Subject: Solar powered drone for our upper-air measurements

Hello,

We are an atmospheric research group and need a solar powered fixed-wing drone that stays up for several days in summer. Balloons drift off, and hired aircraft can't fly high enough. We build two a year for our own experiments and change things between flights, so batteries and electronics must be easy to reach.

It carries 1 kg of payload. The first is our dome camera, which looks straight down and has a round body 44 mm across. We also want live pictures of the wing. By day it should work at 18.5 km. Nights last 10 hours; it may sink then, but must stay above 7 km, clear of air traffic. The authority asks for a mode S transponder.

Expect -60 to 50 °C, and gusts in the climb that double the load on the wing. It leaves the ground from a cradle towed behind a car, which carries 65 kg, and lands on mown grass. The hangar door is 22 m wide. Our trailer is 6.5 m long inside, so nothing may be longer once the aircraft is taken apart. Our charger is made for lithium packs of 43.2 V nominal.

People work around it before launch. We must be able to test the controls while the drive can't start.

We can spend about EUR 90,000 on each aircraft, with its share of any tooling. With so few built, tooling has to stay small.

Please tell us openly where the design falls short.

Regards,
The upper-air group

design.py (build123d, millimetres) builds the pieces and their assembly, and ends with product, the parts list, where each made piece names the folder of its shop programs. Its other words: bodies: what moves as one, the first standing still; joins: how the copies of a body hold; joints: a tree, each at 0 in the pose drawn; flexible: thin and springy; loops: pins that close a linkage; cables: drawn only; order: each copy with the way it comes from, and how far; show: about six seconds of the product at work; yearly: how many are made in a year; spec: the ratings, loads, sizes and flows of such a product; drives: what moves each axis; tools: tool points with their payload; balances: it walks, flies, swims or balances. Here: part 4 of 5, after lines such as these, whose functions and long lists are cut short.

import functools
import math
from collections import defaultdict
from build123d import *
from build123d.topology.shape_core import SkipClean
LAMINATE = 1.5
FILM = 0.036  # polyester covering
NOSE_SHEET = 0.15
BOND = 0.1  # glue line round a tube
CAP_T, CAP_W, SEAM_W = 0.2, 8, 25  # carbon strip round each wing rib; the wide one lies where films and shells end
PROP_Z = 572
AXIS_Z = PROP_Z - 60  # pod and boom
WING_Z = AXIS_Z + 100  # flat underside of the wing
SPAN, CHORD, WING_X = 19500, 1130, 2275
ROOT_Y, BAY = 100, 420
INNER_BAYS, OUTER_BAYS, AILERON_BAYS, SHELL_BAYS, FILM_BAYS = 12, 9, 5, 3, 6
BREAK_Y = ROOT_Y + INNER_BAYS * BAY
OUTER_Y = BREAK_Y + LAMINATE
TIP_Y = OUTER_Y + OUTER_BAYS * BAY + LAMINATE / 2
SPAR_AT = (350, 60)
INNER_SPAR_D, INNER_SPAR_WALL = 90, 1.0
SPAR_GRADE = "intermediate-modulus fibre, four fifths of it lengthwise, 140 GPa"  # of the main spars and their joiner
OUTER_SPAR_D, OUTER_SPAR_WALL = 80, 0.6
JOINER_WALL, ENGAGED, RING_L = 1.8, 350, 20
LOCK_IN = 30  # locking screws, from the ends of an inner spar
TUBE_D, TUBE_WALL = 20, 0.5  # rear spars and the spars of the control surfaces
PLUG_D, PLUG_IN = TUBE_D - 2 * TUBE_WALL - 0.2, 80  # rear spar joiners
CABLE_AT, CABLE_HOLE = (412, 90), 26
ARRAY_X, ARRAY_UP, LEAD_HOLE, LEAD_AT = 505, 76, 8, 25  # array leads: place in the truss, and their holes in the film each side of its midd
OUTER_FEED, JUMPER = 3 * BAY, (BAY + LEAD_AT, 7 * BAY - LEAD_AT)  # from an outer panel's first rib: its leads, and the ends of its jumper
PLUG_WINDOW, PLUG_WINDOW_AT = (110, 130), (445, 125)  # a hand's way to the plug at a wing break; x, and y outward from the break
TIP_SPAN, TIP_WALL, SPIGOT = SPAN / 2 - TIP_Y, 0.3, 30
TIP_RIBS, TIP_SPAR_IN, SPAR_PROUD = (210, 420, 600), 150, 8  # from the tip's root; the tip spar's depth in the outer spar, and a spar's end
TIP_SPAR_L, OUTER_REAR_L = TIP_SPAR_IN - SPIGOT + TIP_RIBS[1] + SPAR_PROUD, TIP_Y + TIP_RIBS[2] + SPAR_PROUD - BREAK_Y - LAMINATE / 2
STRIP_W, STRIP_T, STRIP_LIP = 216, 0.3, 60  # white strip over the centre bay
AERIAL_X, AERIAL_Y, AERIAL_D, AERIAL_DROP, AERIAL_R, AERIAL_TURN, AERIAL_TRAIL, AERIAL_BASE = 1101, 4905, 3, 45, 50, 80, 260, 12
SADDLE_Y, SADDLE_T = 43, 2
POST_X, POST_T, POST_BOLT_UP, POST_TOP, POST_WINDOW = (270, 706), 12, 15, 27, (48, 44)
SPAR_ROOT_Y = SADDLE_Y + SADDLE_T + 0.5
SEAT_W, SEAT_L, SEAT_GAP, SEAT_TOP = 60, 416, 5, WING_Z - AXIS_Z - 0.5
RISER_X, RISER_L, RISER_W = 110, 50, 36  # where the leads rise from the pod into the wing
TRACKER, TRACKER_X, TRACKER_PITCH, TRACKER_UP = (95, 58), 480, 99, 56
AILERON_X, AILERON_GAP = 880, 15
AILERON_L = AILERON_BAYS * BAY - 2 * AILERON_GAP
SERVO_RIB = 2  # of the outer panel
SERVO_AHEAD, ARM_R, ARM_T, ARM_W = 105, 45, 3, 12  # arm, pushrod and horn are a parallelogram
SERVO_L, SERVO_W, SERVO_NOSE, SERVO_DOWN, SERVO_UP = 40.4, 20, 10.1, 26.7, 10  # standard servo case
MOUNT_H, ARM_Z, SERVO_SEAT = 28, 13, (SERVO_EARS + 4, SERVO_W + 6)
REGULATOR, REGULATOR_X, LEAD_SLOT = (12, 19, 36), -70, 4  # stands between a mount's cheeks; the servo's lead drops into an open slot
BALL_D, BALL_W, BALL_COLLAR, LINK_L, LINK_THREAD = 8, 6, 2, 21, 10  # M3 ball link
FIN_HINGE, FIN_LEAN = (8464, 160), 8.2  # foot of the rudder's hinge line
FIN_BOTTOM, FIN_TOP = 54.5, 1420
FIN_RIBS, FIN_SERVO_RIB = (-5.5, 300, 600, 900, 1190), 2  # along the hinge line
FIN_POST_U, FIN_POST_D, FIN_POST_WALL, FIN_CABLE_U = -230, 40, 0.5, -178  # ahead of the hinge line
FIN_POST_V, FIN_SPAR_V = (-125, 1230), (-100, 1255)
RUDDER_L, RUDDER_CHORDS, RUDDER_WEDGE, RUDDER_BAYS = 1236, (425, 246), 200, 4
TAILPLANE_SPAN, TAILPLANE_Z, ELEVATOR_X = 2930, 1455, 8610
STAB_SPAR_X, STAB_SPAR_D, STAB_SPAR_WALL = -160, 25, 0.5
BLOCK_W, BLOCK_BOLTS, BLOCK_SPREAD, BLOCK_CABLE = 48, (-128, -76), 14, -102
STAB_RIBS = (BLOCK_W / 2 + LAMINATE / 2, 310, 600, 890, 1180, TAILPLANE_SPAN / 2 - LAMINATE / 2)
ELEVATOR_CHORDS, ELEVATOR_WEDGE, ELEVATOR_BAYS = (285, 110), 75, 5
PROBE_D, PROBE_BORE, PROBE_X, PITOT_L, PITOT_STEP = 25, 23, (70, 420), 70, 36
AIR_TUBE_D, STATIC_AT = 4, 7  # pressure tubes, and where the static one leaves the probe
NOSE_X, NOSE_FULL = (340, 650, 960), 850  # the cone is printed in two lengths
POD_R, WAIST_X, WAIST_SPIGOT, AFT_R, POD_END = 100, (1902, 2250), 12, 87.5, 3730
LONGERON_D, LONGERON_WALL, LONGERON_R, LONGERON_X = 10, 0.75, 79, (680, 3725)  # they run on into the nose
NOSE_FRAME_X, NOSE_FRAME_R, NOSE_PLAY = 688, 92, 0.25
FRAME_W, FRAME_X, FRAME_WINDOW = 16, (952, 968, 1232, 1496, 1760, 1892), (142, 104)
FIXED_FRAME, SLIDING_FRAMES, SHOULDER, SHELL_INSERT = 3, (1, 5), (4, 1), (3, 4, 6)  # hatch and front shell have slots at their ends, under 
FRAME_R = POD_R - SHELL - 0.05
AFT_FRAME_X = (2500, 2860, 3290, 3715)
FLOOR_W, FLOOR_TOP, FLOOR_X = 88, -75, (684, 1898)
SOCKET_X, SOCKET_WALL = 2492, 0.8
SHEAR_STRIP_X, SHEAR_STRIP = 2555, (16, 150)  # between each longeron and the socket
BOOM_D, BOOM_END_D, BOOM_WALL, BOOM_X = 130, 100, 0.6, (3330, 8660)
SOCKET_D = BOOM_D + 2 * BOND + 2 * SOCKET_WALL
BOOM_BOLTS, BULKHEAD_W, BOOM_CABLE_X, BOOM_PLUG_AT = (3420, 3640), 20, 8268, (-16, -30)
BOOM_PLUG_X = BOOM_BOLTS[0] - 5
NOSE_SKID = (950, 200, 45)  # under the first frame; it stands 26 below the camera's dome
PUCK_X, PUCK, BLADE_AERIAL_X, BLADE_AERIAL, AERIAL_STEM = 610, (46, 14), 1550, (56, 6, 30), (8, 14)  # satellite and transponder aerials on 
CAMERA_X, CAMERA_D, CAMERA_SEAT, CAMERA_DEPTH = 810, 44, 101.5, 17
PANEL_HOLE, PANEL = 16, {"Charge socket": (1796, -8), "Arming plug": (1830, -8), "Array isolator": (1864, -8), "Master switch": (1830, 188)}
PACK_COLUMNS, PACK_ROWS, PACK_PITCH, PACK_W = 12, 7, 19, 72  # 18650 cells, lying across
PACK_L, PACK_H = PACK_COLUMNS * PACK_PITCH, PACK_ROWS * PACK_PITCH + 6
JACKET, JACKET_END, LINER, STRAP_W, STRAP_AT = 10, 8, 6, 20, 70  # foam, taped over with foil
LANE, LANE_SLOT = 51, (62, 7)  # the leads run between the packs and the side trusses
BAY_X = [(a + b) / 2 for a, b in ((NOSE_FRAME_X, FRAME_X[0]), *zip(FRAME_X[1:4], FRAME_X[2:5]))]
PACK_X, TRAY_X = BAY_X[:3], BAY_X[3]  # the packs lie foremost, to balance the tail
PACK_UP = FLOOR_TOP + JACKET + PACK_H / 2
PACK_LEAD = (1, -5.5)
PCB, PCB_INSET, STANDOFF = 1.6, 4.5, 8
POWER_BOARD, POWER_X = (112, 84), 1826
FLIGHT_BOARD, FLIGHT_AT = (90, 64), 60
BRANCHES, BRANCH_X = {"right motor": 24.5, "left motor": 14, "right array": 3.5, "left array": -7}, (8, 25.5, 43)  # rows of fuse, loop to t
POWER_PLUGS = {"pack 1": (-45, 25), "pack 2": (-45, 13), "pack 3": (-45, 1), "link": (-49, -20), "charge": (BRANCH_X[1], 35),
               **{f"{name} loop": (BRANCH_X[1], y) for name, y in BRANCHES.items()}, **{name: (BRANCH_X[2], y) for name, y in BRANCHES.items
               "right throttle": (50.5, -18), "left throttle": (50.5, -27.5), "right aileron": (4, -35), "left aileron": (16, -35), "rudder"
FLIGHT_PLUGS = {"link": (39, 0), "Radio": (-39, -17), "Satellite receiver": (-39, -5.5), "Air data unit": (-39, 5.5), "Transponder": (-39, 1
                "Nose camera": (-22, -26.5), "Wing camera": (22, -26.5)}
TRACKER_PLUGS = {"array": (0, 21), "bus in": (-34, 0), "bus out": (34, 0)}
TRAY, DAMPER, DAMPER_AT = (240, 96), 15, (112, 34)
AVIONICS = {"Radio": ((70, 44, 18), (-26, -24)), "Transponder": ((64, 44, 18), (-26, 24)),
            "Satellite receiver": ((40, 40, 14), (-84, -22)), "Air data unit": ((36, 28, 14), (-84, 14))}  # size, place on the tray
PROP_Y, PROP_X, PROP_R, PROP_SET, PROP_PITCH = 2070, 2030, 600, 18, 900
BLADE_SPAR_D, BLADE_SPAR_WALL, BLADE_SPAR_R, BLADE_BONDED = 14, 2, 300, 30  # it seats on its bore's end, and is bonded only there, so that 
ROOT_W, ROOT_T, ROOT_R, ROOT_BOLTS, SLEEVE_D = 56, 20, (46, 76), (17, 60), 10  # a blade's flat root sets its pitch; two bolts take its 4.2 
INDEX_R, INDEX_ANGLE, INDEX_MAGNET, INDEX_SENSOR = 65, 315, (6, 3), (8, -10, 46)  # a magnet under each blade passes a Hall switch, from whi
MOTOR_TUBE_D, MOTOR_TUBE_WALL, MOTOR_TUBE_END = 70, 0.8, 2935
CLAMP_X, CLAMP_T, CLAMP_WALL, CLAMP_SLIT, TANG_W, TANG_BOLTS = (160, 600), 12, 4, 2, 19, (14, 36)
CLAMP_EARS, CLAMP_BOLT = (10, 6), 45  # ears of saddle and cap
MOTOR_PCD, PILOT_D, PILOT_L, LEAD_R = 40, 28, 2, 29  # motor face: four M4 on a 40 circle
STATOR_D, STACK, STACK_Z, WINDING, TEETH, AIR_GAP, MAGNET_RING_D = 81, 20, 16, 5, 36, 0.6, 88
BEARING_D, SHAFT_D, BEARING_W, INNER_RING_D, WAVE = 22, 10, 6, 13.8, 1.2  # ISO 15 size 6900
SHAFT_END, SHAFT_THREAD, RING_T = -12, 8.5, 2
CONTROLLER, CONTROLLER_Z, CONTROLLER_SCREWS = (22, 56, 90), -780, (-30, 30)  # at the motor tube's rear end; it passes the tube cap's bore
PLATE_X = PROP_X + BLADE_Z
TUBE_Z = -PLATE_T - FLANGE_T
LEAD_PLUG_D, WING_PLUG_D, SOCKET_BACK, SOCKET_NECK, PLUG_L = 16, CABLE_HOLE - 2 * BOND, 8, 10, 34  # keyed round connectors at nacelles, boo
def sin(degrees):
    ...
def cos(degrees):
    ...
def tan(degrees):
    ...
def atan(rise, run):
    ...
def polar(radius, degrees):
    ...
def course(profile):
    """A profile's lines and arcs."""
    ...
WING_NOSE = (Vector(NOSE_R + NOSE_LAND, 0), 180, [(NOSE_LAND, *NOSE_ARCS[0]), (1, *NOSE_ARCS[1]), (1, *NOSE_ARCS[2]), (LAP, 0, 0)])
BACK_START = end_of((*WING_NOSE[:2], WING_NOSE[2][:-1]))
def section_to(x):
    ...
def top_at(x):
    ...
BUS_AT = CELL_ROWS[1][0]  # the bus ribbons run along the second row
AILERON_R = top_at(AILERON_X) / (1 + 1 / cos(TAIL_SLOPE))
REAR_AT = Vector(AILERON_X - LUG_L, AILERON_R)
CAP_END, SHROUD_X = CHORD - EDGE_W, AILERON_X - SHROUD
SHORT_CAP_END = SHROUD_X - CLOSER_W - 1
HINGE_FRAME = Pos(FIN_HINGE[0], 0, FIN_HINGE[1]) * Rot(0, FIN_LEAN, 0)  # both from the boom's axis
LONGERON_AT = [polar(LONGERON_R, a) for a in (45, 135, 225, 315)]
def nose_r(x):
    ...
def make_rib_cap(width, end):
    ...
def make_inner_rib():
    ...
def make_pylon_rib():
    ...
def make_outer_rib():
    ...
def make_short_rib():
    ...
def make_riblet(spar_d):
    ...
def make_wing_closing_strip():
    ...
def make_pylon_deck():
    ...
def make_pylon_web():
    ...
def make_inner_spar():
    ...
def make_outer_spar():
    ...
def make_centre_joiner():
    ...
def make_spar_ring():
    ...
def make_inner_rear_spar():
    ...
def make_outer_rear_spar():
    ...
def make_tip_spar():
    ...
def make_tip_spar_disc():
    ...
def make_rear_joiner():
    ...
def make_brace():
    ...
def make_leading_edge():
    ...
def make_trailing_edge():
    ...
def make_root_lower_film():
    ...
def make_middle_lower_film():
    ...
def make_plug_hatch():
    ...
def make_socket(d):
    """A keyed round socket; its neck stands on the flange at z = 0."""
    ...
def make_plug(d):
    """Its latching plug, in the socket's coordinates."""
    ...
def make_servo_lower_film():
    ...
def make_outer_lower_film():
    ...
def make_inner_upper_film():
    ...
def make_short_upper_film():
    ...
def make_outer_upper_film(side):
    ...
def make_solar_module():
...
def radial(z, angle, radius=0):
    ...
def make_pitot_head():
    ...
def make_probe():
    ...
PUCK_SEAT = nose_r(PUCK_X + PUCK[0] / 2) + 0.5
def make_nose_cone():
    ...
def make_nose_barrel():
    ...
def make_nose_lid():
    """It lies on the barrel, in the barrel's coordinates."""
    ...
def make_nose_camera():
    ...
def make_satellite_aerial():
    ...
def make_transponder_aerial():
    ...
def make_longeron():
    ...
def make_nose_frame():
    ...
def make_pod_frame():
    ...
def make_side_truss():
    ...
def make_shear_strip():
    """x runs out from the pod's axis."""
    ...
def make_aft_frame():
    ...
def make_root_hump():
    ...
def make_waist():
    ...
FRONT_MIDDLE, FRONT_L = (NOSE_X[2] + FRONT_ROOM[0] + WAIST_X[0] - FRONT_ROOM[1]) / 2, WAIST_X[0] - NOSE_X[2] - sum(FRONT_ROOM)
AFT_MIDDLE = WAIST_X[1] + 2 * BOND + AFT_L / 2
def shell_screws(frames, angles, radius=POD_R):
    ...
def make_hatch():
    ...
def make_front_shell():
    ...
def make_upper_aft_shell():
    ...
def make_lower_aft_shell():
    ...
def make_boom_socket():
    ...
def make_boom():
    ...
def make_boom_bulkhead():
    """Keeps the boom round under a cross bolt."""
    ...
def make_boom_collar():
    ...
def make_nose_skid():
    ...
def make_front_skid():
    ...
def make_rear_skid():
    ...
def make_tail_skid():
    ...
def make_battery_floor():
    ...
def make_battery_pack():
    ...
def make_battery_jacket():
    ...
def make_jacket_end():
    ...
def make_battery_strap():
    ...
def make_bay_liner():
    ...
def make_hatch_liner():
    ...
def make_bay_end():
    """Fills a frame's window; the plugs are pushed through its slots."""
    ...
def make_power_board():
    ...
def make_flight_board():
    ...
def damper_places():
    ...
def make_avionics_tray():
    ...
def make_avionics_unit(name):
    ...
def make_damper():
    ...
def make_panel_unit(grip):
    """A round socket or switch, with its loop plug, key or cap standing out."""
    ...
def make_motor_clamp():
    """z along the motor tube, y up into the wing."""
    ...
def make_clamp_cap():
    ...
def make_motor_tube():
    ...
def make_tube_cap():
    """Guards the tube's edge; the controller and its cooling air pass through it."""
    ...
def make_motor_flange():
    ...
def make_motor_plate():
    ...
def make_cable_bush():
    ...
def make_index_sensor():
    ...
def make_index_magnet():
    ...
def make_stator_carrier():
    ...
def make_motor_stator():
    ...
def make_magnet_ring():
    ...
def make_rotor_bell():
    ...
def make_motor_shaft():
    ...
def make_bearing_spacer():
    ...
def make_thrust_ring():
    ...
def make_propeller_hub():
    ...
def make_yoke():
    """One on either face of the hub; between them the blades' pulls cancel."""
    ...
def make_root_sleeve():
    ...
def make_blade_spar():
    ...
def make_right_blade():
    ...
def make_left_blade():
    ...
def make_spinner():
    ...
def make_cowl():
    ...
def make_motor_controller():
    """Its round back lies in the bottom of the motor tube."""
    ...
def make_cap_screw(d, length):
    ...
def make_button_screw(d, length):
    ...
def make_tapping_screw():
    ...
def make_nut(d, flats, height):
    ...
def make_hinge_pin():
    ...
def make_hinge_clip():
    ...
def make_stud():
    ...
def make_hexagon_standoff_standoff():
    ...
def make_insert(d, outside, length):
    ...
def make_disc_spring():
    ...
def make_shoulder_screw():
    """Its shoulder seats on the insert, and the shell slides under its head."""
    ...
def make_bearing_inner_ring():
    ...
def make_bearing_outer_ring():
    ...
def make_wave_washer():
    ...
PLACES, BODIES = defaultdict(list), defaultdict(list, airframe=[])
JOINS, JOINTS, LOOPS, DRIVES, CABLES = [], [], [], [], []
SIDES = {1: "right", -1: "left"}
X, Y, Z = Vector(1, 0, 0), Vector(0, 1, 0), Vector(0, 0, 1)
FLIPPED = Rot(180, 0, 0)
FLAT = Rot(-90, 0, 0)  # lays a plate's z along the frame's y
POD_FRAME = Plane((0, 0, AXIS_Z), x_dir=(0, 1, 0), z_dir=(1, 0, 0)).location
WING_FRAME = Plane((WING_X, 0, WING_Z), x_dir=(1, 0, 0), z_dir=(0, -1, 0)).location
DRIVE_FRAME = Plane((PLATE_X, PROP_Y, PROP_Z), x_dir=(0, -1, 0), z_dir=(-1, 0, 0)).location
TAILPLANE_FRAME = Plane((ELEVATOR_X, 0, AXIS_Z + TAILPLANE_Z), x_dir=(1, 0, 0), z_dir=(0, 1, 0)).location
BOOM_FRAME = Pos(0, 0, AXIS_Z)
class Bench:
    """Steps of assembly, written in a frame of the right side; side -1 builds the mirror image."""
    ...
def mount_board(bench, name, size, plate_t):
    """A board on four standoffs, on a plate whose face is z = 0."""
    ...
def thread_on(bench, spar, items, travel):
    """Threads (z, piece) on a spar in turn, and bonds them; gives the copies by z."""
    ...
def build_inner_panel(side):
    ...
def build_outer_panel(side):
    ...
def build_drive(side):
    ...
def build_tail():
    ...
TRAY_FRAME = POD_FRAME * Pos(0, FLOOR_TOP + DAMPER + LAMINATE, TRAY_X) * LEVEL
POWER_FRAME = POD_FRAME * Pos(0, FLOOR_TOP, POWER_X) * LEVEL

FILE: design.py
def build_pod():
    pod = Bench(POD_FRAME)
    socket = pod.put("Boom socket", Pos(0, 0, SOCKET_X))
    on = thread_on(pod, socket, [*((x, "Aft frame") for x in AFT_FRAME_X), *((WING_X + x, "Wing post") for x in POST_X)], POD_END - SOCKET_X + 20)
    aft = [on[x] for x in AFT_FRAME_X]
    strips = [pod.put("Shear strip", Pos(0, 0, SHEAR_STRIP_X) * Rot(0, 0, atan(at.Y, at.X)), at, 30, on=[socket]) for at in LONGERON_AT]
    longerons = pod.put("Longeron", [Pos(at) * Pos(0, 0, LONGERON_X[0]) for at in LONGERON_AT], -Z, 1300, on=aft)
    JOINS.extend([strip, longeron, "glue"] for strip, longeron in zip(strips, longerons))
    waist = pod.put("Pod waist", Pos(0, 0, WAIST_X[0]), -Z, 1700, on=longerons)
    frames = [pod.put("Pod frame", Pos(0, 0, x), -Z, x - LONGERON_X[0] + 30, on=longerons) for x in FRAME_X[::-1]][::-1]
    for k in (0, FIXED_FRAME, *SLIDING_FRAMES):
        pod.screws("Shell insert", [radial(FRAME_X[k], a, FRAME_R) for a in range(45, 180 if k == FIXED_FRAME else 360, 90)], on=[frames[k]], join="press")
    for k, way in ((3, Z), (4, -Z)):
        pod.put("Bay end", Pos(0, 0, FRAME_X[k]), way, 20, on=[frames[k]])
    deck = Bench(POWER_FRAME, steps=pod.steps)
    floor = deck.put("Battery floor", Pos(0, 0, -LAMINATE / 2), -X, 1300, on=frames)
    pod.put("Nose frame", Pos(0, 0, NOSE_FRAME_X), -Z, 30, on=[*longerons, floor])
    for s, pair in ((1, longerons[::3]), (-1, longerons[1:3])):
        pod.put("Side truss", [Pos(s * LONGERON_AT[0].X, 0, x) * Rot(0, 90, 0) for x in (*BAY_X, (WAIST_X[1] + WAIST_SPIGOT + SOCKET_X) / 2)], X * s, 60, on=pair)
    mount_board(deck, "Power board", POWER_BOARD, LAMINATE)
    tray = Bench(TRAY_FRAME)
    plate_ = tray.put("Avionics tray", Pos(0, 0, -LAMINATE / 2))
    tray.put("Damper", [Pos(*at, -LAMINATE - DAMPER / 2) for at in damper_places()], -Z, 20)
    tray.screws("Damper screw, thread lock", [Pos(*at) for at in damper_places()])
    mount_board(tray.at(Pos(FLIGHT_AT, 0, 0)), "Flight computer board", FLIGHT_BOARD, LAMINATE)
    for name, (_, at) in AVIONICS.items():
        tray.put(name, Pos(*at), Z, 30, on=[plate_])
    pod.fit("avionics", tray, Y, 200)
    Bench(TRAY_FRAME, steps=pod.steps).screws("Damper screw, thread lock", [Pos(*at, -DAMPER - 2 * LAMINATE) * FLIPPED for at in damper_places()])
    for k, x in enumerate(PACK_X):
        battery = pod.aside().at(Pos(0, PACK_UP, x))
        pack = battery.put("Battery pack")
        jacket = battery.put("Battery jacket", Location(), Z, 260, on=[pack])
        for s in (-1, 1):
            battery.put("Jacket end", Pos(0, 0, s * (PACK_L + JACKET_END) / 2), Z * s, 20, on=[jacket])
        pod.fit(f"battery {k + 1}", battery, Y, 200)
        pod.put("Battery strap", [Pos(0, PACK_UP, x + s * STRAP_AT) for s in (-1, 1)], on=[jacket, floor], join="tie", in_place="tied")
    pod.put("Bay liner", Pos(0, 0, TRAY_X), -Y, 200, on=frames[3:5])
    skin = pod.at(Pos(0, 0, FRONT_MIDDLE))
    shell = skin.put("Front shell", Location(), -Z, 1300, on=[frames[FIXED_FRAME]])
    skin.screws("Shell screw, nylon patch", shell_screws(SLIDING_FRAMES, (225, 315), FRAME_R + SHOULDER[1]))
    for name, (x, angle) in PANEL.items():
        pod.screws(name, [radial(x, angle, POD_R)], 40, on=[shell])
    lid = pod.aside()
    hatch = lid.put("Hatch", Pos(0, 0, FRONT_MIDDLE))
    lid.put("Hatch liner", Pos(0, 0, TRAY_X), -Y, 60, on=[hatch])
    lid.screws("Transponder aerial", [radial(BLADE_AERIAL_X, 90, POD_R)], on=[hatch])
    pod.fit("hatch", lid, Y, 80)
    skin.screws("Hatch screw, nylon patch", shell_screws([FIXED_FRAME], (45, 135)))
    skin.screws("Shell screw, nylon patch", shell_screws(SLIDING_FRAMES, (45, 135), FRAME_R + SHOULDER[1]))
    lower = pod.put("Lower aft shell", Pos(0, 0, AFT_MIDDLE), -Y, 100, on=[waist])
    upper = pod.put("Upper aft shell", Pos(0, 0, AFT_MIDDLE), Y, 150, on=[waist, lower])
    pod.put("Wing seat", [Pos(0, 0, WING_X + x + POST_T / 2 + SEAT_GAP + SEAT_L / 2) for x in POST_X], Y, 40, on=[upper])
    Bench(BOOM_FRAME, steps=pod.steps).put("Root fairing", Pos(WING_X, 0, 0), Z, 40, on=[upper])
    nose = pod.aside()
    barrel = nose.put("Nose barrel", Pos(0, 0, NOSE_X[0]))
    nose.screws("Nose camera", [radial(CAMERA_X, 270, CAMERA_SEAT)], 40, on=[barrel])
    cone = nose.put("Nose cone", Pos(0, 0, NOSE_X[0]), -Z, 30, on=[barrel])
    nose.screws("Satellite aerial", [radial(PUCK_X, 90, PUCK_SEAT)], on=[cone])
    nose.put("Nose skid", Pos(0, 0, NOSE_SKID[0]), -Y, 40, on=[barrel])
    probe = nose.put("Probe", Pos(0, 0, PROBE_X[0]), -Z, 100, on=[cone])
    nose.put("Pitot head", Location(), -Z, 30, on=[probe])
    pod.fit("nose", nose, -Z, 400)
    pod.screws("Hatch screw, nylon patch", [radial(FRAME_X[0], a, nose_r(NOSE_X[2])) for a in (45, 135, 225, 315)])
    pod.put("Nose lid", Pos(0, 0, NOSE_X[0]), Y, 40, on=[barrel])
    return pod

def build_centre_section():
    centre = Bench(WING_FRAME)
    joiner = centre.put("Centre joiner", Pos(*SPAR_AT, -SPAR_ROOT_Y - ENGAGED))
    saddles = []
    for side in SIDES:
        half = Bench(WING_FRAME, side, centre.steps)
        saddle = half.aside()
        saddles.append(saddle.put("Wing saddle", Pos(0, 0, -SADDLE_Y - SADDLE_T / 2), on=[joiner]))
        saddle.put("Saddle grommet", Pos(*CABLE_AT, -SADDLE_Y), Z, 10, on=saddles[-1:], across="y")
        for at in tracker_places():
            mount_board(saddle.at(Pos(*at, -SADDLE_Y - SADDLE_T) * Rot(0, 180, 0)), "Tracker board", TRACKER, SADDLE_T)
        half.fit(f"{SIDES[side]} saddle", saddle, -Z, ENGAGED + 20)
        half.put("Spar ring", [Pos(*SPAR_AT, -SPAR_ROOT_Y - y) for y in (LOCK_IN, ENGAGED - RING_L)], -Z, ENGAGED + 20, on=[joiner])
    centre.put("Rear joiner", Pos(REAR_AT) * Pos(0, 0, -SPAR_ROOT_Y - PLUG_IN), Z, 200, on=saddles)
    return centre


def build_aircraft():
    pod = build_pod()
    pod.fit("tail", build_tail(), Z, POD_END - BOOM_X[0] + 20)
    pod.screws("Boom bolt", [radial(x, 90, SOCKET_D / 2) for x in BOOM_BOLTS], 180)
    pod.screws("Boom nut", [radial(x, 270, SOCKET_D / 2) for x in BOOM_BOLTS], 40)
    wing = Bench(WING_FRAME, steps=pod.steps)
    wing.put("Centre floor", Pos(0, SEAT_TOP + AXIS_Z - WING_Z + STRIP_T / 2, 0) * FLAT, Y, 50, on=["Wing seat-1", "Wing seat-2", "Root fairing-1"])
    wing.fit("centre section", build_centre_section(), Y, 60)
    for side, word in SIDES.items():
        half = Bench(WING_FRAME, side, pod.steps)
        half.screws("Wing bolt, thread lock", [Pos(x, POST_BOLT_UP, -SADDLE_Y - SADDLE_T) * FLIPPED for x in POST_X], 30)
        panel, clamps = build_inner_panel(side)
        half.fit(f"{word} inner panel", panel, -Z, ENGAGED + 20)
        half.screws("Locking screw, thread lock", [Pos(SPAR_AT[0], SPAR_AT[1] + INNER_SPAR_D / 2, -SPAR_ROOT_Y - LOCK_IN) * FLAT], 40)
        panel, film = build_outer_panel(side)
        half.fit(f"{word} outer panel", panel, -Z, ENGAGED + 20)
        half.screws("Locking screw, thread lock", [Pos(SPAR_AT[0], SPAR_AT[1] - INNER_SPAR_D / 2, LOCK_IN - BREAK_Y - LAMINATE / 2) * Rot(90, 0, 0)], 40)
        half.put("Wing plug", Pos(*CABLE_AT, -BREAK_Y + LAMINATE / 2) * FLIPPED, across="y", path=[list(Vector(half.way(-Z)) * 100), [0, 0, -140]])
        half.put("Plug hatch", Pos(PLUG_WINDOW_AT[0], -FILM - NOSE_SHEET / 2, -OUTER_Y - PLUG_WINDOW_AT[1]) * FLAT, -Y, 40, on=[film])
        drive, motor_tube = build_drive(side)
        half.fit(f"{word} nacelle", drive, -Y, 100)
        below = [Pos(x, PROP_Z - WING_Z, -PROP_Y) * Rot(0, 90, 180) for x in CLAMP_X]
        caps = half.put("Clamp cap", below, -Y, 50)
        half.screws("Clamp screw, thread lock", [place * Pos(s * CLAMP_BOLT, CLAMP_SLIT / 2 + CLAMP_EARS[1], 0) * FLAT for place in below for s in (-1, 1)], 30)
        JOINS.extend([clamp, motor_tube, "clamp"] for clamp in clamps + caps)
    strip = wing.put("Centre strip", Location(), -X, 1200, on=["Inner upper film-1", "Inner upper film-3"])
    pod.put("Root hump", Pos(0, 0, WAIST_X[0]), Y, 60, on=["Pod waist-1", "Upper aft shell-1"])
    seat = BACK_START[0] + polar(SPAR_AT[0] - 30 - BACK_START[0].X, BACK_START[1]) + polar(0.15 + STRIP_T, BACK_START[1] + 90)
    wing.put("Wing camera", Pos(seat) * Rot(0, 0, BACK_START[1]) * FLAT, Y, 40, on=[strip])
    return pod.steps


ORDER = build_aircraft()


# ---- Harness ----

def cable(d, colour, *corners):
    """A lead through these corners, each rounded to a little over three diameters."""
    ways = [(b - a).normalized() for a, b in zip(corners, corners[1:])]
    points = [(corners[0], ways[0])]
    for corner, before, after in zip(corners[1:], ways, ways[1:]):
        reach = max(3.3 * d * tan(before.get_angle(after) / 2), 3)
        points += [(corner - before * reach, before), (corner + after * reach, after)]
    points.append((corners[-1], ways[-1]))
    CABLES.append({"d": d, "finish": f"{colour} plastic", "through": [["airframe", [round(v, 2) for v in at], [round(v, 4) for v in way]] for at, way in points]})


def rising(name, k, at, face, height):
    """From a plug on the k-th copy of a piece, straight up from its face."""
    return [(PLACES[name][k] * Pos(*at, face + up)).position for up in (0, height)]


def from_power(plug, level):
    """Up to a level, measured from the pod's axis."""
    return rising("Power board", 0, POWER_PLUGS[plug], PCB, level - FLOOR_TOP - STANDOFF - PCB)


def from_computer(plug, height):
    return rising("Flight computer board", 0, FLIGHT_PLUGS[plug], PCB, height)


def from_unit(name, height):
    length, _, tall = AVIONICS[name][0]
    return rising(name, 0, (length / 2 - 8, 0), tall + 3, height)


def into_wing(side, level, riser, lane, hole):
    """From the pod up the riser, over the joiner, and to where it turns outward through the ribs' cable holes."""
    x, y = RISER_X + riser[0], -riser[1]
    return Bench(WING_FRAME, side).via((x, level + AXIS_Z - WING_Z, y), (x, 50, y), (280, 106, -lane), (372, 106, -lane), along_wing(hole, lane))


def along_wing(hole, y):
    return CABLE_AT[0] + hole[0], CABLE_AT[1] + hole[1], -y


def wire_servo(bench, rib_z):
    """The servo's own lead, in a hinge's frame; gives the last corner of the regulator's lead, and its end."""
    z, top = rib_z + LAMINATE / 2 + MOUNT_H + 4 - SERVO_DOWN, rib_z + LAMINATE + REGULATOR[2]
    cable(3, "orange", *bench.via((SERVO_NOSE - SERVO_AHEAD, 0, z), (REGULATOR_X - REGULATOR[0] / 2, 0, z)))
    return bench.via((REGULATOR_X, 0, top + 30), (REGULATOR_X, 0, top))


def onto_unit(name, along, lane, level):
    """From a lane across the tray, and down on a unit."""
    (_, _, tall), (x, y) = AVIONICS[name]
    return [*Bench(POD_FRAME).via((lane, level, TRAY_X + x + along), (y, level, TRAY_X + x + along)), *Bench(TRAY_FRAME).via((x + along, y, tall))]


def wire_pod():
    pod, level = Bench(POD_FRAME), PACK_UP + PACK_LEAD[1]
    for k, x in enumerate(PACK_X):
        end, y, up = x + PACK_L / 2, POWER_PLUGS[f"pack {k + 1}"][1], level + 9 * (k == 0)
        channel = [(PACK_LEAD[0], level, end + 18), (LANE, up, end + 18), (LANE, up, TRAY_X - 30 * k), (y, level, FRAME_X[4] - 30)] if k < 2 else []
        cable(5, "red", *pod.via((PACK_LEAD[0], level, end), *channel), *from_power(f"pack {k + 1}", level)[::-1])
        beside, turn, up = PACK_LEAD[0] - 5, end + JACKET_END + 3.5, level + 6 - 3 * k
        cable(1.6, "blue", *pod.via((beside, level, end), (beside, level, turn), (-LANE, up, turn), (-LANE, up, POWER_X - 20)), *rising("Master switch", 0, (0, 3 * k - 3), -24, -18)[::-1])
    cable(5, "red", *from_power("charge", -30), *rising("Charge socket", 0, (0, 0), -24, -18)[::-1])
    for k, name in enumerate(BRANCHES):
        cable(5, "red", *from_power(f"{name} loop", 10 * k - 22), *rising("Arming plug" if k < 2 else "Array isolator", 0, (0, 3 - 6 * (k % 2)), -24, -18)[::-1])
    cable(4, "grey", *from_power("link", -25), *from_computer("link", 24)[::-1])
    for k, name in enumerate(AVIONICS):
        cable(2.5, "grey", *from_computer(name, 32 + 4 * k), *from_unit(name, 22 + 4 * k)[::-1])
    under, beside = CAMERA_DEPTH - 3 - CAMERA_SEAT, -PACK_W / 2 - JACKET - 2.5
    for d, colour, at, x, up, end in ((2.5, "grey", 2, CAMERA_X + 48, -27, [*pod.via((-LANE, -27, TRAY_X)), *from_computer("Nose camera", 22)[::-1]]),
                                      (1.8, "black", -2, CAMERA_X + 42, -10, onto_unit("Radio", -22, -LANE, -10))):  # supply and commands, and video
        cable(d, colour, *pod.via((at, under, CAMERA_X + CAMERA_D / 2 - BOND), (at, under, x), (beside, -82, x), (beside, up, x), (-LANE, up, FRAME_X[0])), *end)
    for s, at, start in ((-1, 0, PITOT_STEP - 8), (1, STATIC_AT, PROBE_X[1] - 20)):  # total pressure, sealed in the head's bore, and static pressure
        cable(AIR_TUBE_D, "white", *pod.via((at, 0, start), (at, 0, PROBE_X[1] + 60), (LANE, 3 * s - 17, NOSE_FRAME_X - 30)), *onto_unit("Air data unit", 4 * s - 8, LANE, 3 * s - 17))
    cable(1.8, "black", *rising("Satellite aerial", 0, (0, 0), -AERIAL_STEM[1], -20), *pod.via((-LANE, 20, NOSE_FRAME_X - 30)), *onto_unit("Satellite receiver", -10, -LANE, 20))
    cable(1.8, "black", *rising("Transponder aerial", 0, (0, 0), -AERIAL_STEM[1], -20), *onto_unit("Transponder", -20, 0, 20)[1:])
    x = SPAR_AT[0] - 30
    for d, colour, z, up, start in ((2.5, "grey", -1.5, 16, [*from_computer("Wing camera", 55), *pod.via((-LANE, 16, FRAME_X[4] - 15))]),
                                    (1.8, "black", 1.5, 21, onto_unit("Radio", 0, -LANE, 21)[::-1])):
        cable(d, colour, *start, *pod.via((-LANE, up, FRAME_X[5])), *into_wing(1, up + 10, (-16, -z), 0, (0, 0))[:2], *Bench(WING_FRAME).via((x - 40, 100, z), (x, 100, z), (x, top_at(x) + 0.5, z)))
    hole, tail = (-8, -3), [(CABLE_AT[0] + 60, 88, -AERIAL_Y), (REAR_AT.X, 54, -AERIAL_Y), (AERIAL_X, 4, -AERIAL_Y), (AERIAL_X, -2, -AERIAL_Y)]
    cable(1.8, "black", *onto_unit("Radio", -11, -LANE, 26)[::-1], *pod.via((-LANE, 26, FRAME_X[5])), *into_wing(-1, 36, (-16, 12), 31, hole),
          *Bench(WING_FRAME, -1).via(along_wing(hole, AERIAL_Y), *tail))


def wire_wing(side, first_tracker):
    word, wing, drive = SIDES[side], Bench(WING_FRAME, side), Bench(DRIVE_FRAME, side)
    flange, front = PROP_Z - WING_Z + MOTOR_TUBE_D / 2 + 2, CONTROLLER_Z + CONTROLLER[2] / 2
    for plug, d, colour, level, riser, lane, hole, up in (("motor", 6, "red", 15, (-4, 6), 7, (3.5, 2), 4), ("throttle", 2.5, "grey", -25, (17, 4), 13, (-1.5, -4), -4)):
        x = CABLE_AT[0] + hole[0]
        cable(d, colour, *from_power(f"{word} {plug}", level), *into_wing(side, level, riser, lane, hole), *wing.via(along_wing(hole, PROP_Y), (x, flange + PLUG_L, -PROP_Y)))
        cable(d, colour, *wing.via((x, flange - SOCKET_BACK, -PROP_Y), (x, PROP_Z - WING_Z + up, -PROP_Y)), *drive.via((0, up, front)))
    cable(5, "black", *drive.via((-8, 14, front), (-8, 14, -400), (0, 6, -42), (0, LEAD_R, -16), (0, LEAD_R, STACK_Z - WINDING)))  # beside the leads from the plug
    at = polar(INDEX_R, INDEX_ANGLE)
    cable(2.2, "black", *drive.via((0, -12, front), (0, -12, -42), (0, -LEAD_R, -16), (0, -LEAD_R, 8), (0, at.Y, 8), (at.X - 6, at.Y, 8)))
    hole, middle = (-6.5, 4), OUTER_Y + AILERON_BAYS * BAY / 2
    socket, plug = BREAK_Y - LAMINATE / 2 - SOCKET_BACK, BREAK_Y - LAMINATE / 2 + PLUG_L
    cable(4, "orange", *from_power(f"{word} aileron", 4 * side - 18), *into_wing(side, -32, (17, 11), 26, hole), *wing.via(along_wing(hole, socket)))
    cable(4, "orange", *wing.via(along_wing(hole, plug), along_wing(hole, OUTER_Y + BAY + 60), (740, 66, 130 - OUTER_Y - SERVO_RIB * BAY)),
          *wire_servo(wing.at(Pos(AILERON_X, AILERON_R, -middle)), (AILERON_BAYS / 2 - SERVO_RIB) * BAY))
    sockets = [sorted((rising("Tracker board", first_tracker + k, TRACKER_PLUGS[name], PCB, 26) for name in ("bus in", "bus out")), key=lambda ends: ends[0].X) for k in range(3)]
    hole = (4, -7)
    cable(5, "red", *from_power(f"{word} array", 0), *into_wing(side, 0, (6, 12), 19, hole), *wing.via(along_wing(hole, abs(sockets[0][0][1].Y))), *sockets[0][0][::-1])
    for ahead, behind in zip(sockets, sockets[1:]):
        cable(4.5, "red", *ahead[1], *behind[0][::-1])
    for s, colour in ((-1, "red"), (1, "black")):
        hole, outer = (5, -2 * s), OUTER_Y + OUTER_FEED + s * LEAD_AT
        for k, y in enumerate((ROOT_Y + FILM_BAYS * BAY / 2 + s * LEAD_AT, BREAK_Y - FILM_BAYS * BAY / 2 + s * LEAD_AT, BREAK_Y - BAY / 2)):
            pad = rising("Tracker board", first_tracker + k, (TRACKER_PLUGS["array"][0] + 2.5 * s, TRACKER_PLUGS["array"][1]), PCB, 27 + 4 * k + 2 * s)
            lane = ARRAY_X + 8 * k, ARRAY_UP - 2 * s
            end = [(BUS_AT.X, BUS_AT.Y, -y)] if k < 2 else [along_wing(hole, socket - 40), along_wing(hole, socket)]
            cable(2.6, colour, *pad, *wing.via((*lane, -abs(pad[1].Y)), (*lane, -y), *end))
        cable(2.6, colour, *wing.via(along_wing(hole, plug), along_wing(hole, outer), (BUS_AT.X, BUS_AT.Y, -outer)))
    ends = [[(BUS_AT.X, BUS_AT.Y, -OUTER_Y - y), (ARRAY_X, ARRAY_UP, -OUTER_Y - y)] for y in JUMPER]
    cable(3.5, "red", *wing.via(*ends[0], *ends[1][::-1]))


def wire_tail():
    boom, fin, tailplane = Bench(BOOM_FRAME), Bench(BOOM_FRAME * HINGE_FRAME), Bench(TAILPLANE_FRAME)

    def to_fin(name, level, y):
        """The lead as far as the plug in the boom; gives the start of the lead behind it."""
        lane, foot = (BOOM_PLUG_AT[0] + y, BOOM_PLUG_AT[1]), -(FIN_HINGE[1] - FIN_CABLE_U * sin(FIN_LEAN)) / cos(FIN_LEAN)
        cable(4, "orange", *from_power(name, level), *boom.via((WAIST_X[1], lane[0], -45), (SOCKET_X, *lane), (BOOM_PLUG_X - PLUG_L, *lane)))
        return [*boom.via((BOOM_PLUG_X + SOCKET_BACK, *lane), (POD_END, *lane)), *fin.via((FIN_CABLE_U, y, foot))]

    over = FIN_RIBS[FIN_SERVO_RIB] + LAMINATE + REGULATOR[2] + 30
    cable(4, "orange", *to_fin("rudder", -32, 3), *fin.via((FIN_CABLE_U, 3, over)), *wire_servo(fin, FIN_RIBS[FIN_SERVO_RIB]))
    cable(4, "orange", *to_fin("elevator", -42, -3), *fin.via((FIN_CABLE_U, -3, FIN_RIBS[3] + 30)), *boom.via((ELEVATOR_X + BLOCK_CABLE, 0, FIN_TOP - 100)),
          *tailplane.via((BLOCK_CABLE, 0, 0), (BLOCK_CABLE, 0, -60)), *wire_servo(tailplane, -STAB_RIBS[1]))


wire_pod()
wire_wing(1, 0)
wire_wing(-1, 3)
wire_tail()


def copies(name, piece):
    return [place * piece for place in PLACES[name]]


if __name__ == "__main__":
    assembly = Compound(children=[
        *copies("Inner rib", make_inner_rib()),  # Inner rib
        *copies("Pylon rib", make_pylon_rib()),  # Pylon rib
        *copies("Outer rib", make_outer_rib()),  # Outer rib
        *copies("Short rib", make_short_rib()),  # Short rib
        *copies("Tip rib", make_tip_rib()),  # Tip rib
        *copies("Raked rib 1", make_raked_rib(0)),  # Raked rib 1
        *copies("Raked rib 2", make_raked_rib(1)),  # Raked rib 2
        *copies("Raked rib 3", make_raked_rib(2)),  # Raked rib 3
        *copies("Tip spar disc", make_tip_spar_disc()),  # Tip spar disc
        *copies("Pylon deck", make_pylon_deck()),  # Pylon deck
        *copies("Pylon web", make_pylon_web()),  # Pylon web
        *copies("Aileron rib", make_aileron_rib()),  # Aileron rib
        *copies("Stabiliser rib", make_stabiliser_rib()),  # Stabiliser rib
        *copies("Aft frame", make_aft_frame()),  # Aft frame
        *copies("Battery floor", make_battery_floor()),  # Battery floor
        *copies("Nose frame", make_nose_frame()),  # Nose frame
        *copies("Avionics tray", make_avionics_tray()),  # Avionics tray
        *copies("Servo plate", make_servo_plate()),  # Servo plate
        *copies("Side truss", make_side_truss()),  # Side truss
        *copies("Fin rib 1", make_fin_rib(0)),  # Fin rib 1
        *copies("Fin rib 2", make_fin_rib(1)),  # Fin rib 2
        *copies("Fin rib 3", make_fin_rib(2)),  # Fin rib 3
        *copies("Fin rib 4", make_fin_rib(3)),  # Fin rib 4
        *copies("Fin rib 5", make_fin_rib(4)),  # Fin rib 5
        *copies("Rudder rib 1", make_rudder_rib(0)),  # Rudder rib 1
        *copies("Rudder rib 2", make_rudder_rib(1)),  # Rudder rib 2
        *copies("Rudder rib 3", make_rudder_rib(2)),  # Rudder rib 3
        *copies("Rudder rib 4", make_rudder_rib(3)),  # Rudder rib 4
        *copies("Rudder rib 5", make_rudder_rib(4)),  # Rudder rib 5
        *copies("Elevator rib 1", make_elevator_rib(0)),  # Elevator rib 1
        *copies("Elevator rib 2", make_elevator_rib(1)),  # Elevator rib 2
        *copies("Elevator rib 3", make_elevator_rib(2)),  # Elevator rib 3
        *copies("Elevator rib 4", make_elevator_rib(3)),  # Elevator rib 4
        *copies("Elevator rib 5", make_elevator_rib(4)),  # Elevator rib 5
        *copies("Elevator rib 6", make_elevator_rib(5)),  # Elevator rib 6
        *copies("Root lower film", make_root_lower_film()),  # Root lower film
        *copies("Middle lower film", make_middle_lower_film()),  # Middle lower film
        *copies("Servo lower film", make_servo_lower_film()),  # Servo lower film
        *copies("Outer lower film", make_outer_lower_film()),  # Outer lower film
        *copies("Inner upper film", make_inner_upper_film()),  # Inner upper film
        *copies("Short upper film", make_short_upper_film()),  # Short upper film
        *copies("Right outer upper film", make_outer_upper_film(1)),  # Right outer upper film
        *copies("Left outer upper film", make_outer_upper_film(-1)),  # Left outer upper film
        *copies("Aileron film", make_aileron_film()),  # Aileron film
        *copies("Rudder right film", make_rudder_right_film()),  # Rudder right film
        *copies("Rudder left film", make_rudder_left_film()),  # Rudder left film
        *copies("Elevator right film", make_elevator_right_film()),  # Elevator right film
        *copies("Elevator left film", make_elevator_left_film()),  # Elevator left film
        *copies("Stabiliser upper film", make_stabiliser_upper_film()),  # Stabiliser upper film
        *copies("Stabiliser lower film", make_stabiliser_lower_film()),  # Stabiliser lower film
        *copies("Fin right film", make_fin_right_film()),  # Fin right film
        *copies("Fin left film", make_fin_left_film()),  # Fin left film
        *copies("Fin leading edge", make_fin_leading_edge()),  # Fin leading edge
        *copies("Centre strip", make_centre_strip()),  # Centre strip
        *copies("Servo hatch", make_servo_hatch()),  # Servo hatch
        *copies("Fin servo hatch", make_servo_hatch()),  # Fin servo hatch
        *copies("Plug hatch", make_plug_hatch()),  # Plug hatch
        *copies("Tip film", make_tip_film()),  # Tip film
        *copies("Leading edge", make_leading_edge()),  # Leading edge
        *copies("Aileron nose", make_aileron_nose()),  # Aileron nose
        *copies("Rudder nose", make_rudder_nose()),  # Rudder nose
        *copies("Elevator nose", make_elevator_nose()),  # Elevator nose
        *copies("Stabiliser leading edge", make_stabiliser_leading_edge()),  # Stabiliser leading edge
        *copies("Centre floor", make_centre_floor()),  # Centre floor
        *copies("Trailing edge", make_trailing_edge()),  # Trailing edge
        *copies("Aileron trailing edge", make_aileron_edge()),  # Aileron trailing edge
        *copies("Rudder trailing edge", make_rudder_edge()),  # Rudder trailing edge
        *copies("Elevator trailing edge", make_elevator_edge()),  # Elevator trailing edge
        *copies("Wing closing strip", make_wing_closing_strip()),  # Wing closing strip
        *copies("Fin closing strip", make_fin_closing_strip()),  # Fin closing strip
        *copies("Stabiliser closing strip", make_stabiliser_closing_strip()),  # Stabiliser closing strip
        *copies("Brace", make_brace()),  # Brace
        *copies("Inner riblet", make_riblet(INNER_SPAR_D)),  # Inner riblet
        *copies("Outer riblet", make_riblet(OUTER_SPAR_D)),  # Outer riblet
        *copies("Wing seat", make_wing_seat()),  # Wing seat
        *copies("Battery jacket", make_battery_jacket()),  # Battery jacket
        *copies("Jacket end", make_jacket_end()),  # Jacket end
        *copies("Bay liner", make_bay_liner()),  # Bay liner
        *copies("Hatch liner", make_hatch_liner()),  # Hatch liner
        *copies("Bay end", make_bay_end()),  # Bay end
        *copies("Right wing tip", make_right_wing_tip()),  # Right wing tip
        *copies("Left wing tip", make_left_wing_tip()),  # Left wing tip
        *copies("Hatch", make_hatch()),  # Hatch
        *copies("Front shell", make_front_shell()),  # Front shell
        *copies("Upper aft shell", make_upper_aft_shell()),  # Upper aft shell
        *copies("Lower aft shell", make_lower_aft_shell()),  # Lower aft shell
        *copies("Pod waist", make_waist()),  # Pod waist
        *copies("Spinner", make_spinner()),  # Spinner
        *copies("Nose cone", make_nose_cone()),  # Nose cone
        *copies("Nose barrel", make_nose_barrel()),  # Nose barrel
        *copies("Nose lid", make_nose_lid()),  # Nose lid
        *copies("Boom collar", make_boom_collar()),  # Boom collar
        *copies("Root fairing", make_root_fairing()),  # Root fairing
        *copies("Root hump", make_root_hump()),  # Root hump
        *copies("Nose skid", make_nose_skid()),  # Nose skid
        *copies("Fin foot", make_fin_foot()),  # Fin foot
        *copies("Tail cone", make_tail_cone()),  # Tail cone
        *copies("Fin cap", make_fin_cap()),  # Fin cap
        *copies("Cowl", make_cowl()),  # Cowl
        *copies("Right propeller blade", make_right_blade()),  # Right propeller blade
        *copies("Left propeller blade", make_left_blade()),  # Left propeller blade
        *copies("Pod frame", make_pod_frame()),  # Pod frame
        *copies("Hinge lug", make_hinge_lug()),  # Hinge lug
        *copies("Hinge fork", make_hinge_fork()),  # Hinge fork
        *copies("Servo mount", make_servo_mount()),  # Servo mount
        *copies("Tailplane block", make_tailplane_block()),  # Tailplane block
        *copies("Tube cap", make_tube_cap()),  # Tube cap
        *copies("Front skid", make_front_skid()),  # Front skid
        *copies("Rear skid", make_rear_skid()),  # Rear skid
        *copies("Tail skid", make_tail_skid()),  # Tail skid
        *copies("Tip skid", make_tip_skid()),  # Tip skid
        *copies("Aerial base", make_aerial_base()),  # Aerial base
        *copies("Shear strip", make_shear_strip()),  # Shear strip
        *copies("Boom bulkhead", make_boom_bulkhead()),  # Boom bulkhead
        *copies("Wing saddle", make_wing_saddle()),  # Wing saddle
        *copies("Motor plate", make_motor_plate()),  # Motor plate
        *copies("Horn", make_horn()),  # Horn
        *copies("Wing post", make_wing_post()),  # Wing post
        *copies("Spar ring", make_spar_ring()),  # Spar ring
        *copies("Motor flange", make_motor_flange()),  # Motor flange
        *copies("Stator carrier", make_stator_carrier()),  # Stator carrier
        *copies("Rotor bell", make_rotor_bell()),  # Rotor bell
        *copies("Propeller hub", make_propeller_hub()),  # Propeller hub
        *copies("Motor clamp", make_motor_clamp()),  # Motor clamp
        *copies("Clamp cap", make_clamp_cap()),  # Clamp cap
        *copies("Yoke", make_yoke()),  # Yoke
        *copies("Pitot head", make_pitot_head()),  # Pitot head
        *copies("Aerial", make_aerial()),  # Aerial
        *copies("Bearing spacer", make_bearing_spacer()),  # Bearing spacer
        *copies("Thrust ring", make_thrust_ring()),  # Thrust ring
        *copies("Motor shaft", make_motor_shaft()),  # Motor shaft
        *copies("Power board", make_power_board()),  # Power board
        *copies("Tracker board", make_tracker_board()),  # Tracker board
        *copies("Flight computer board", make_flight_board()),  # Flight computer board
        *copies("Inner spar", make_inner_spar()),  # Inner spar
        *copies("Outer spar", make_outer_spar()),  # Outer spar
        *copies("Centre joiner", make_centre_joiner()),  # Centre joiner
        *copies("Inner rear spar", make_inner_rear_spar()),  # Inner rear spar
        *copies("Outer rear spar", make_outer_rear_spar()),  # Outer rear spar
        *copies("Rear joiner", make_rear_joiner()),  # Rear joiner
        *copies("Tip spar", make_tip_spar()),  # Tip spar
        *copies("Rib cap", make_rib_cap(CAP_W, CAP_END)),  # Rib cap
        *copies("Seam cap", make_rib_cap(SEAM_W, CAP_END)),  # Seam cap
        *copies("Short rib cap", make_rib_cap(CAP_W, SHORT_CAP_END)),  # Short rib cap
        *copies("Short seam cap", make_rib_cap(SEAM_W, SHORT_CAP_END)),  # Short seam cap
        *copies("Aileron spar", make_aileron_spar()),  # Aileron spar
        *copies("Rudder spar", make_rudder_spar()),  # Rudder spar
        *copies("Elevator spar", make_elevator_spar()),  # Elevator spar
        *copies("Stabiliser spar", make_stabiliser_spar()),  # Stabiliser spar
        *copies("Stabiliser rear spar", make_stabiliser_rear_spar()),  # Stabiliser rear spar
        *copies("Fin post", make_fin_post()),  # Fin post
        *copies("Fin rear spar", make_fin_rear_spar()),  # Fin rear spar
        *copies("Boom", make_boom()),  # Boom
        *copies("Boom socket", make_boom_socket()),  # Boom socket
        *copies("Longeron", make_longeron()),  # Longeron
        *copies("Motor tube", make_motor_tube()),  # Motor tube
        *copies("Blade spar", make_blade_spar()),  # Blade spar
        *copies("Probe", make_probe()),  # Probe
        *copies("Pushrod", make_pushrod()),  # Pushrod
        *copies("Solar module", make_solar_module()),  # Solar module
        *copies("Narrow solar module", make_narrow_solar_module()),  # Narrow solar module
        *copies("Battery pack", make_battery_pack()),  # Battery pack
        *copies("Battery strap", make_battery_strap()),  # Battery strap
        *copies("Motor stator", make_motor_stator()),  # Motor stator
        *copies("Magnet ring", make_magnet_ring()),  # Magnet ring
        *copies("Motor controller", make_motor_controller()),  # Motor controller
        *copies("Index sensor", make_index_sensor()),  # Index sensor
        *copies("Index magnet", make_index_magnet()),  # Index magnet
        *copies("Root sleeve", make_root_sleeve()),  # Root sleeve
        *copies("Servo case", make_servo_case()),  # Servo case
        *copies("Servo arm", make_servo_arm()),  # Servo arm
        *copies("Servo regulator", make_servo_regulator()),  # Servo regulator
        *copies("Ball link socket", make_link_socket()),  # Ball link socket
        *copies("Ball link ball", make_link_ball()),  # Ball link ball
        *copies("Radio", make_avionics_unit("Radio")),  # Radio
        *copies("Transponder", make_avionics_unit("Transponder")),  # Transponder
        *copies("Satellite receiver", make_avionics_unit("Satellite receiver")),  # Satellite receiver
        *copies("Air data unit", make_avionics_unit("Air data unit")),  # Air data unit
        *copies("Nose camera", make_nose_camera()),  # Nose camera
        *copies("Wing camera", make_wing_camera()),  # Wing camera
        *copies("Satellite aerial", make_satellite_aerial()),  # Satellite aerial
        *copies("Transponder aerial", make_transponder_aerial()),  # Transponder aerial
        *copies("Arming plug", make_panel_unit((16, 8, 14))),  # Arming plug
        *copies("Array isolator", make_panel_unit((16, 8, 14))),  # Array isolator
        *copies("Master switch", make_panel_unit((14, 3, 12))),  # Master switch
        *copies("Charge socket", make_panel_unit((14, 10, 5))),  # Charge socket
        *copies("Wing socket", make_socket(WING_PLUG_D)),  # Wing socket
        *copies("Wing plug", make_plug(WING_PLUG_D)),  # Wing plug
        *copies("Lead socket", make_socket(LEAD_PLUG_D)),  # Lead socket
        *copies("Lead plug", make_plug(LEAD_PLUG_D)),  # Lead plug
        *copies("Damper", make_damper()),  # Damper
        *copies("Cable bush", make_cable_bush()),  # Cable bush
        *copies("Saddle grommet", make_saddle_grommet()),  # Saddle grommet
        *copies("Standoff", make_hexagon_standoff_standoff()),  # Standoff
        *copies("Wave washer", make_wave_washer()),  # Wave washer
        *copies("Bearing inner ring", make_bearing_inner_ring()),  # Bearing inner ring
        *copies("Bearing outer ring", make_bearing_outer_ring()),  # Bearing outer ring
        *copies("Shaft nut, thread lock", make_nut(SHAFT_D, 16, 5)),  # Shaft nut, thread lock
        *copies("Hub screw, thread lock", make_cap_screw(4, 35)),  # Hub screw, thread lock
        *copies("Blade bolt", make_cap_screw(5, 35)),  # Blade bolt
        *copies("Blade nut", make_nut(5, 8, 6.2)),  # Blade nut
        *copies("Sensor nut, thread lock", make_nut(8, 13, 4)),  # Sensor nut, thread lock
        *copies("Spinner screw, thread lock", make_cap_screw(4, 10)),  # Spinner screw, thread lock
        *copies("Clamp screw, thread lock", make_cap_screw(4, 16)),  # Clamp screw, thread lock
        *copies("Plate screw, thread lock", make_cap_screw(4, 8)),  # Plate screw, thread lock
        *copies("Locking screw, thread lock", make_button_screw(4, 6)),  # Locking screw, thread lock
        *copies("Wing bolt, thread lock", make_cap_screw(6, 16)),  # Wing bolt, thread lock
        *copies("Tailplane bolt, thread lock", make_button_screw(5, 16)),  # Tailplane bolt, thread lock
        *copies("Link screw, thread lock", make_button_screw(3, 12)),  # Link screw, thread lock
        *copies("Boom bolt", make_cap_screw(6, 140)),  # Boom bolt
        *copies("Boom nut", make_nut(6, 10, 7)),  # Boom nut
        *copies("Board screw, thread lock", make_button_screw(3, 5)),  # Board screw, thread lock
        *copies("Damper screw, thread lock", make_button_screw(4, 6)),  # Damper screw, thread lock
        *copies("Tapping screw", make_tapping_screw()),  # Tapping screw
        *copies("Threaded insert", make_insert(5, 6, 8)),  # Threaded insert
        *copies("Shell insert", make_insert(*SHELL_INSERT)),  # Shell insert
        *copies("Disc spring", make_disc_spring()),  # Disc spring
        *copies("Shell screw, nylon patch", make_shoulder_screw()),  # Shell screw, nylon patch
        *copies("Hatch screw, nylon patch", make_button_screw(3, 8)),  # Hatch screw, nylon patch
        *copies("Hinge pin", make_hinge_pin()),  # Hinge pin
        *copies("Hinge clip", make_hinge_clip()),  # Hinge clip
        *copies("Pushrod stud", make_stud()),  # Pushrod stud
    ])

BLACK, AMBER, RED, WHITE = "#1c1c1e plastic", "#8a6630 plastic", "#c2323a paint", "#eceeee paint"


def made(name, material, finish, **words):
    return {name: {"folder": name.lower().replace(" ", "_"), "material": material, "finish": finish, **words}}


def each(names, material, finish, **words):
    return {k: v for name in names for k, v in made(name, material, finish, **words).items()}


def carbon(name, d, wall, length, finish=BLACK, end_d=None, grade=None):
    size = f"{d:g} to {end_d:g}" if end_d else f"{d:g}"
    plies = "0 and 45 degree plies" + (f", {grade}" if grade else "")
    return {name: {"bought": f"roll-wrapped carbon fibre tube {size} x {wall:g} wall, {length:.0f} long, {plies}", "material": "carbon fibre", "finish": finish,
                   "grams": round(math.pi * ((d + (end_d or d)) / 2 - wall) * wall * length * 1.55e-3)}}

def cap_strip(name, width, end):
    length = end - WING_NOSE[0].X + sum(edge.length for edge in course(section_to(end)))
    return {name: {"bought": f"carbon fibre strip {width:g} x {CAP_T:g}, {length:.0f} long, off the roll", "material": "carbon fibre", "finish": BLACK, "flexible": True,
                   "grams": round(width * CAP_T * length * 1.55e-3, 1)}}


def tapped(d, pitch, start, end):
    return {"male": False, "d": d, "pitch": pitch, "from": list(start), "to": list(end)}


SERVO = "brushless servo 8.4 V, steel spur gears 300:1, magnetic encoder, heater, 2 N m rated, 5 N m stall, with 45 mm arm"
MOTOR = "frameless brushless outrunner motor 8120, 48 V 700 W, 3 N m, Hall sensors and thermistor"
LINK = "ball link M3 with stand-off ball"
WING_CONNECTOR = "keyed push-pull connector 26 mm, 2 poles 30 A and 3 poles 5 A"
LEAD_CONNECTOR = "keyed push-pull connector 16 mm, 2 poles 30 A and 4 poles 5 A"

product = {
    "name": "Solar high-altitude fixed-wing drone",
    "yearly": 2,
    "pieces": {
        **each(["Inner rib", "Pylon rib", "Outer rib", "Short rib", "Tip rib", "Aileron rib", "Stabiliser rib", "Aft frame", "Battery floor", "Nose frame", "Avionics tray", "Servo plate", "Side truss",
                "Tip spar disc", "Pylon deck", "Pylon web", *(f"Raked rib {k + 1}" for k in range(len(TIP_RIBS))),
                *(f"Fin rib {k + 1}" for k in range(len(FIN_RIBS))), *(f"Rudder rib {k + 1}" for k in range(RUDDER_BAYS + 1)),
                *(f"Elevator rib {k + 1}" for k in range(ELEVATOR_BAYS + 1))], "phenolic laminate", BLACK),
        **each(["Root lower film", "Middle lower film", "Servo lower film", "Outer lower film", "Inner upper film", "Short upper film", "Right outer upper film", "Left outer upper film", "Aileron film",
                "Rudder right film", "Rudder left film", "Elevator right film", "Elevator left film", "Stabiliser upper film", "Stabiliser lower film"], "PET", AMBER, flexible=True),
        **each(["Fin right film", "Fin left film", "Fin leading edge", "Centre strip"], "PET", "#eceeee plastic", flexible=True),
        **each(["Servo hatch", "Plug hatch"], "PET", AMBER, flexible=True),
        **made("Fin servo hatch", "PET", "#eceeee plastic", flexible=True, folder="servo_hatch"),
        **made("Tip film", "PET", "#a04a48 plastic", flexible=True),
        **made("Leading edge", "PET", "#59636b plastic", flexible=True),
        **each(["Aileron nose", "Rudder nose", "Elevator nose", "Stabiliser leading edge", "Centre floor"], "PET", "#3a342c plastic", flexible=True),
        **each(["Trailing edge", "Aileron trailing edge", "Rudder trailing edge", "Elevator trailing edge"], "spruce", "spruce"),
        **each(["Wing closing strip", "Fin closing strip", "Stabiliser closing strip"], "spruce", "spruce"),
        **each(["Inner riblet", "Outer riblet"], "foam", "#eceeee plastic"),
        **each(["Battery jacket", "Jacket end", "Bay liner", "Hatch liner", "Bay end"], "foam", "#b9bdc0 plastic"),
        **each(["Brace", "Wing seat"], "foam", "#3c3e40 plastic"),
        **each(["Right wing tip", "Left wing tip"], "PETG", "#a04a48 plastic"),
        **each(["Hatch", "Front shell", "Upper aft shell", "Lower aft shell"], "PC", "#c2323a plastic"),
        **each(["Pod waist", "Spinner"], "PA12", RED),
        **each(["Nose cone", "Nose barrel", "Nose lid", "Boom collar", "Root fairing", "Root hump", "Nose skid", "Fin foot", "Tail cone", "Fin cap", "Cowl"], "PA12", WHITE),
        **each(["Right propeller blade", "Left propeller blade"], "PA12", "#d5d9d9 paint"),
        **each(["Pod frame", "Hinge lug", "Hinge fork", "Servo mount", "Tailplane block", "Tube cap", "Front skid", "Rear skid", "Tail skid", "Tip skid", "Aerial base", "Shear strip", "Boom bulkhead"], "PA12", BLACK),
        **each(["Wing saddle", "Motor plate", "Horn", "Wing post", "Spar ring", "Motor flange", "Stator carrier", "Rotor bell", "Propeller hub", "Yoke"], "aluminium 6061-T6", "anodised aluminium"),
        **each(["Motor clamp", "Clamp cap", "Pitot head"], "aluminium 6061-T6", "black anodised aluminium"),
        "Aerial": {"bought": "whip aerial of 3 mm stainless spring wire, bent 80 degrees", "material": "stainless steel", "finish": "stainless steel", "grams": 21},
        **each(["Bearing spacer", "Thrust ring"], "stainless steel 303", "stainless steel"),
        **made("Motor shaft", "stainless steel 303", "stainless steel", threads=[{"male": True, "d": SHAFT_D, "pitch": 1, "from": [0, 0, SHAFT_END], "to": [0, 0, SHAFT_END + SHAFT_THREAD]}]),
        **each(["Power board", "Tracker board", "Flight computer board"], "FR4", "green"),
        **carbon("Inner spar", INNER_SPAR_D, INNER_SPAR_WALL, BREAK_Y - SPAR_ROOT_Y, grade=SPAR_GRADE),
        **carbon("Outer spar", OUTER_SPAR_D, OUTER_SPAR_WALL, ENGAGED + TIP_Y + SPIGOT - BREAK_Y, grade=SPAR_GRADE),
        **carbon("Centre joiner", OUTER_SPAR_D, JOINER_WALL, 2 * (SPAR_ROOT_Y + ENGAGED), grade=SPAR_GRADE),
        **carbon("Inner rear spar", TUBE_D, TUBE_WALL, BREAK_Y - SPAR_ROOT_Y),
        **carbon("Outer rear spar", TUBE_D, TUBE_WALL, OUTER_REAR_L),
        **carbon("Tip spar", TUBE_D, TUBE_WALL, TIP_SPAR_L),
        **cap_strip("Rib cap", CAP_W, CAP_END),
        **cap_strip("Seam cap", SEAM_W, CAP_END),
        **cap_strip("Short rib cap", CAP_W, SHORT_CAP_END),
        **cap_strip("Short seam cap", SEAM_W, SHORT_CAP_END),
        **carbon("Rear joiner", PLUG_D, 1.4, 2 * (SPAR_ROOT_Y + PLUG_IN)),
        **carbon("Aileron spar", TUBE_D, TUBE_WALL, AILERON_L),
        **carbon("Rudder spar", TUBE_D, TUBE_WALL, RUDDER_L),
        **carbon("Elevator spar", TUBE_D, TUBE_WALL, TAILPLANE_SPAN),
        **carbon("Stabiliser spar", STAB_SPAR_D, STAB_SPAR_WALL, TAILPLANE_SPAN),
        **carbon("Stabiliser rear spar", TUBE_D, TUBE_WALL, TAILPLANE_SPAN),
        **carbon("Fin post", FIN_POST_D, FIN_POST_WALL, FIN_POST_V[1] - FIN_POST_V[0]),
        **carbon("Fin rear spar", TUBE_D, TUBE_WALL, FIN_SPAR_V[1] - FIN_SPAR_V[0]),
        **carbon("Boom", BOOM_D, BOOM_WALL, BOOM_X[1] - BOOM_X[0], WHITE, BOOM_END_D),
        **carbon("Boom socket", SOCKET_D, SOCKET_WALL, POD_END - SOCKET_X),
        **carbon("Longeron", LONGERON_D, LONGERON_WALL, LONGERON_X[1] - LONGERON_X[0]),
        **carbon("Motor tube", MOTOR_TUBE_D, MOTOR_TUBE_WALL, MOTOR_TUBE_END - PLATE_X + TUBE_Z),
        **carbon("Blade spar", BLADE_SPAR_D, BLADE_SPAR_WALL, BLADE_SPAR_R - ROOT_R[0]),
        **carbon("Probe", PROBE_D, 1, PROBE_X[1] - PROBE_X[0]),
        **carbon("Pushrod", 5, 0.95, SERVO_AHEAD - 2 * LINK_L),
        "Solar module": {"bought": "laminated solar module, 18 monocrystalline cells 125 mm, 10.4 V 63 W, with bypass diode", "material": "silicon laminate", "finish": "#141a2e plastic", "grams": 195},
        "Narrow solar module": {"bought": "laminated solar module, 12 monocrystalline cells 125 mm, 7 V 42 W, with bypass diode", "material": "silicon laminate", "finish": "#141a2e plastic", "grams": 130},
        "Battery pack": {"bought": "lithium-ion battery pack 12S7P of 4 Ah 18650 cells, 43.2 V 28 Ah, with protection board and its switch input, thermistor, and heater foil on a 25 C thermostat", "material": "steel", "finish": "#2f7d5b plastic", "grams": 4200},
        "Battery strap": {"bought": "hook-and-loop strap 20 mm", "material": "fabric", "finish": "black fabric", "grams": 6, "flexible": True},
        "Motor stator": {"bought": MOTOR, "material": "laminated silicon steel", "finish": "copper", "grams": 390},
        "Magnet ring": {"bought": MOTOR, "material": "steel ring with neodymium magnets", "finish": "nickel", "grams": 115},
        "Motor controller": {"bought": "potted brushless motor controller IP67 60 V 40 A, Hall and index inputs, active braking, parking hold, two-way DShot, plug-in leads", "material": "aluminium", "finish": "black anodised aluminium", "grams": 110,
                             "threads": [tapped(3, 0.5, *((0, MOTOR_TUBE_WALL - MOTOR_TUBE_D / 2 + depth, z) for depth in (0, 6))) for z in CONTROLLER_SCREWS]},
        "Index sensor": {"bought": "Hall switch in an M8 x 1 barrel with collar, 5 V, 8 mT, -60 C", "material": "brass", "finish": "nickel", "grams": 14,
                         "threads": [{"male": True, "d": INDEX_SENSOR[0], "pitch": 1, "from": [0, 0, 0], "to": [0, 0, INDEX_SENSOR[1]]}]},
        "Index magnet": {"bought": "MAGNET 6x3"},
        "Root sleeve": {"bought": "aluminium spacer 10 x 5.3 x 20, plain", "material": "aluminium", "finish": "aluminium", "grams": 3},
        "Servo case": {"bought": SERVO, "material": "aluminium", "finish": "black anodised aluminium", "grams": 72},
        "Servo arm": {"bought": SERVO, "material": "aluminium", "finish": "aluminium", "grams": 8, "threads": [tapped(3, 0.5, (0, -ARM_R, ARM_Z + ARM_T), (0, -ARM_R, ARM_Z))]},
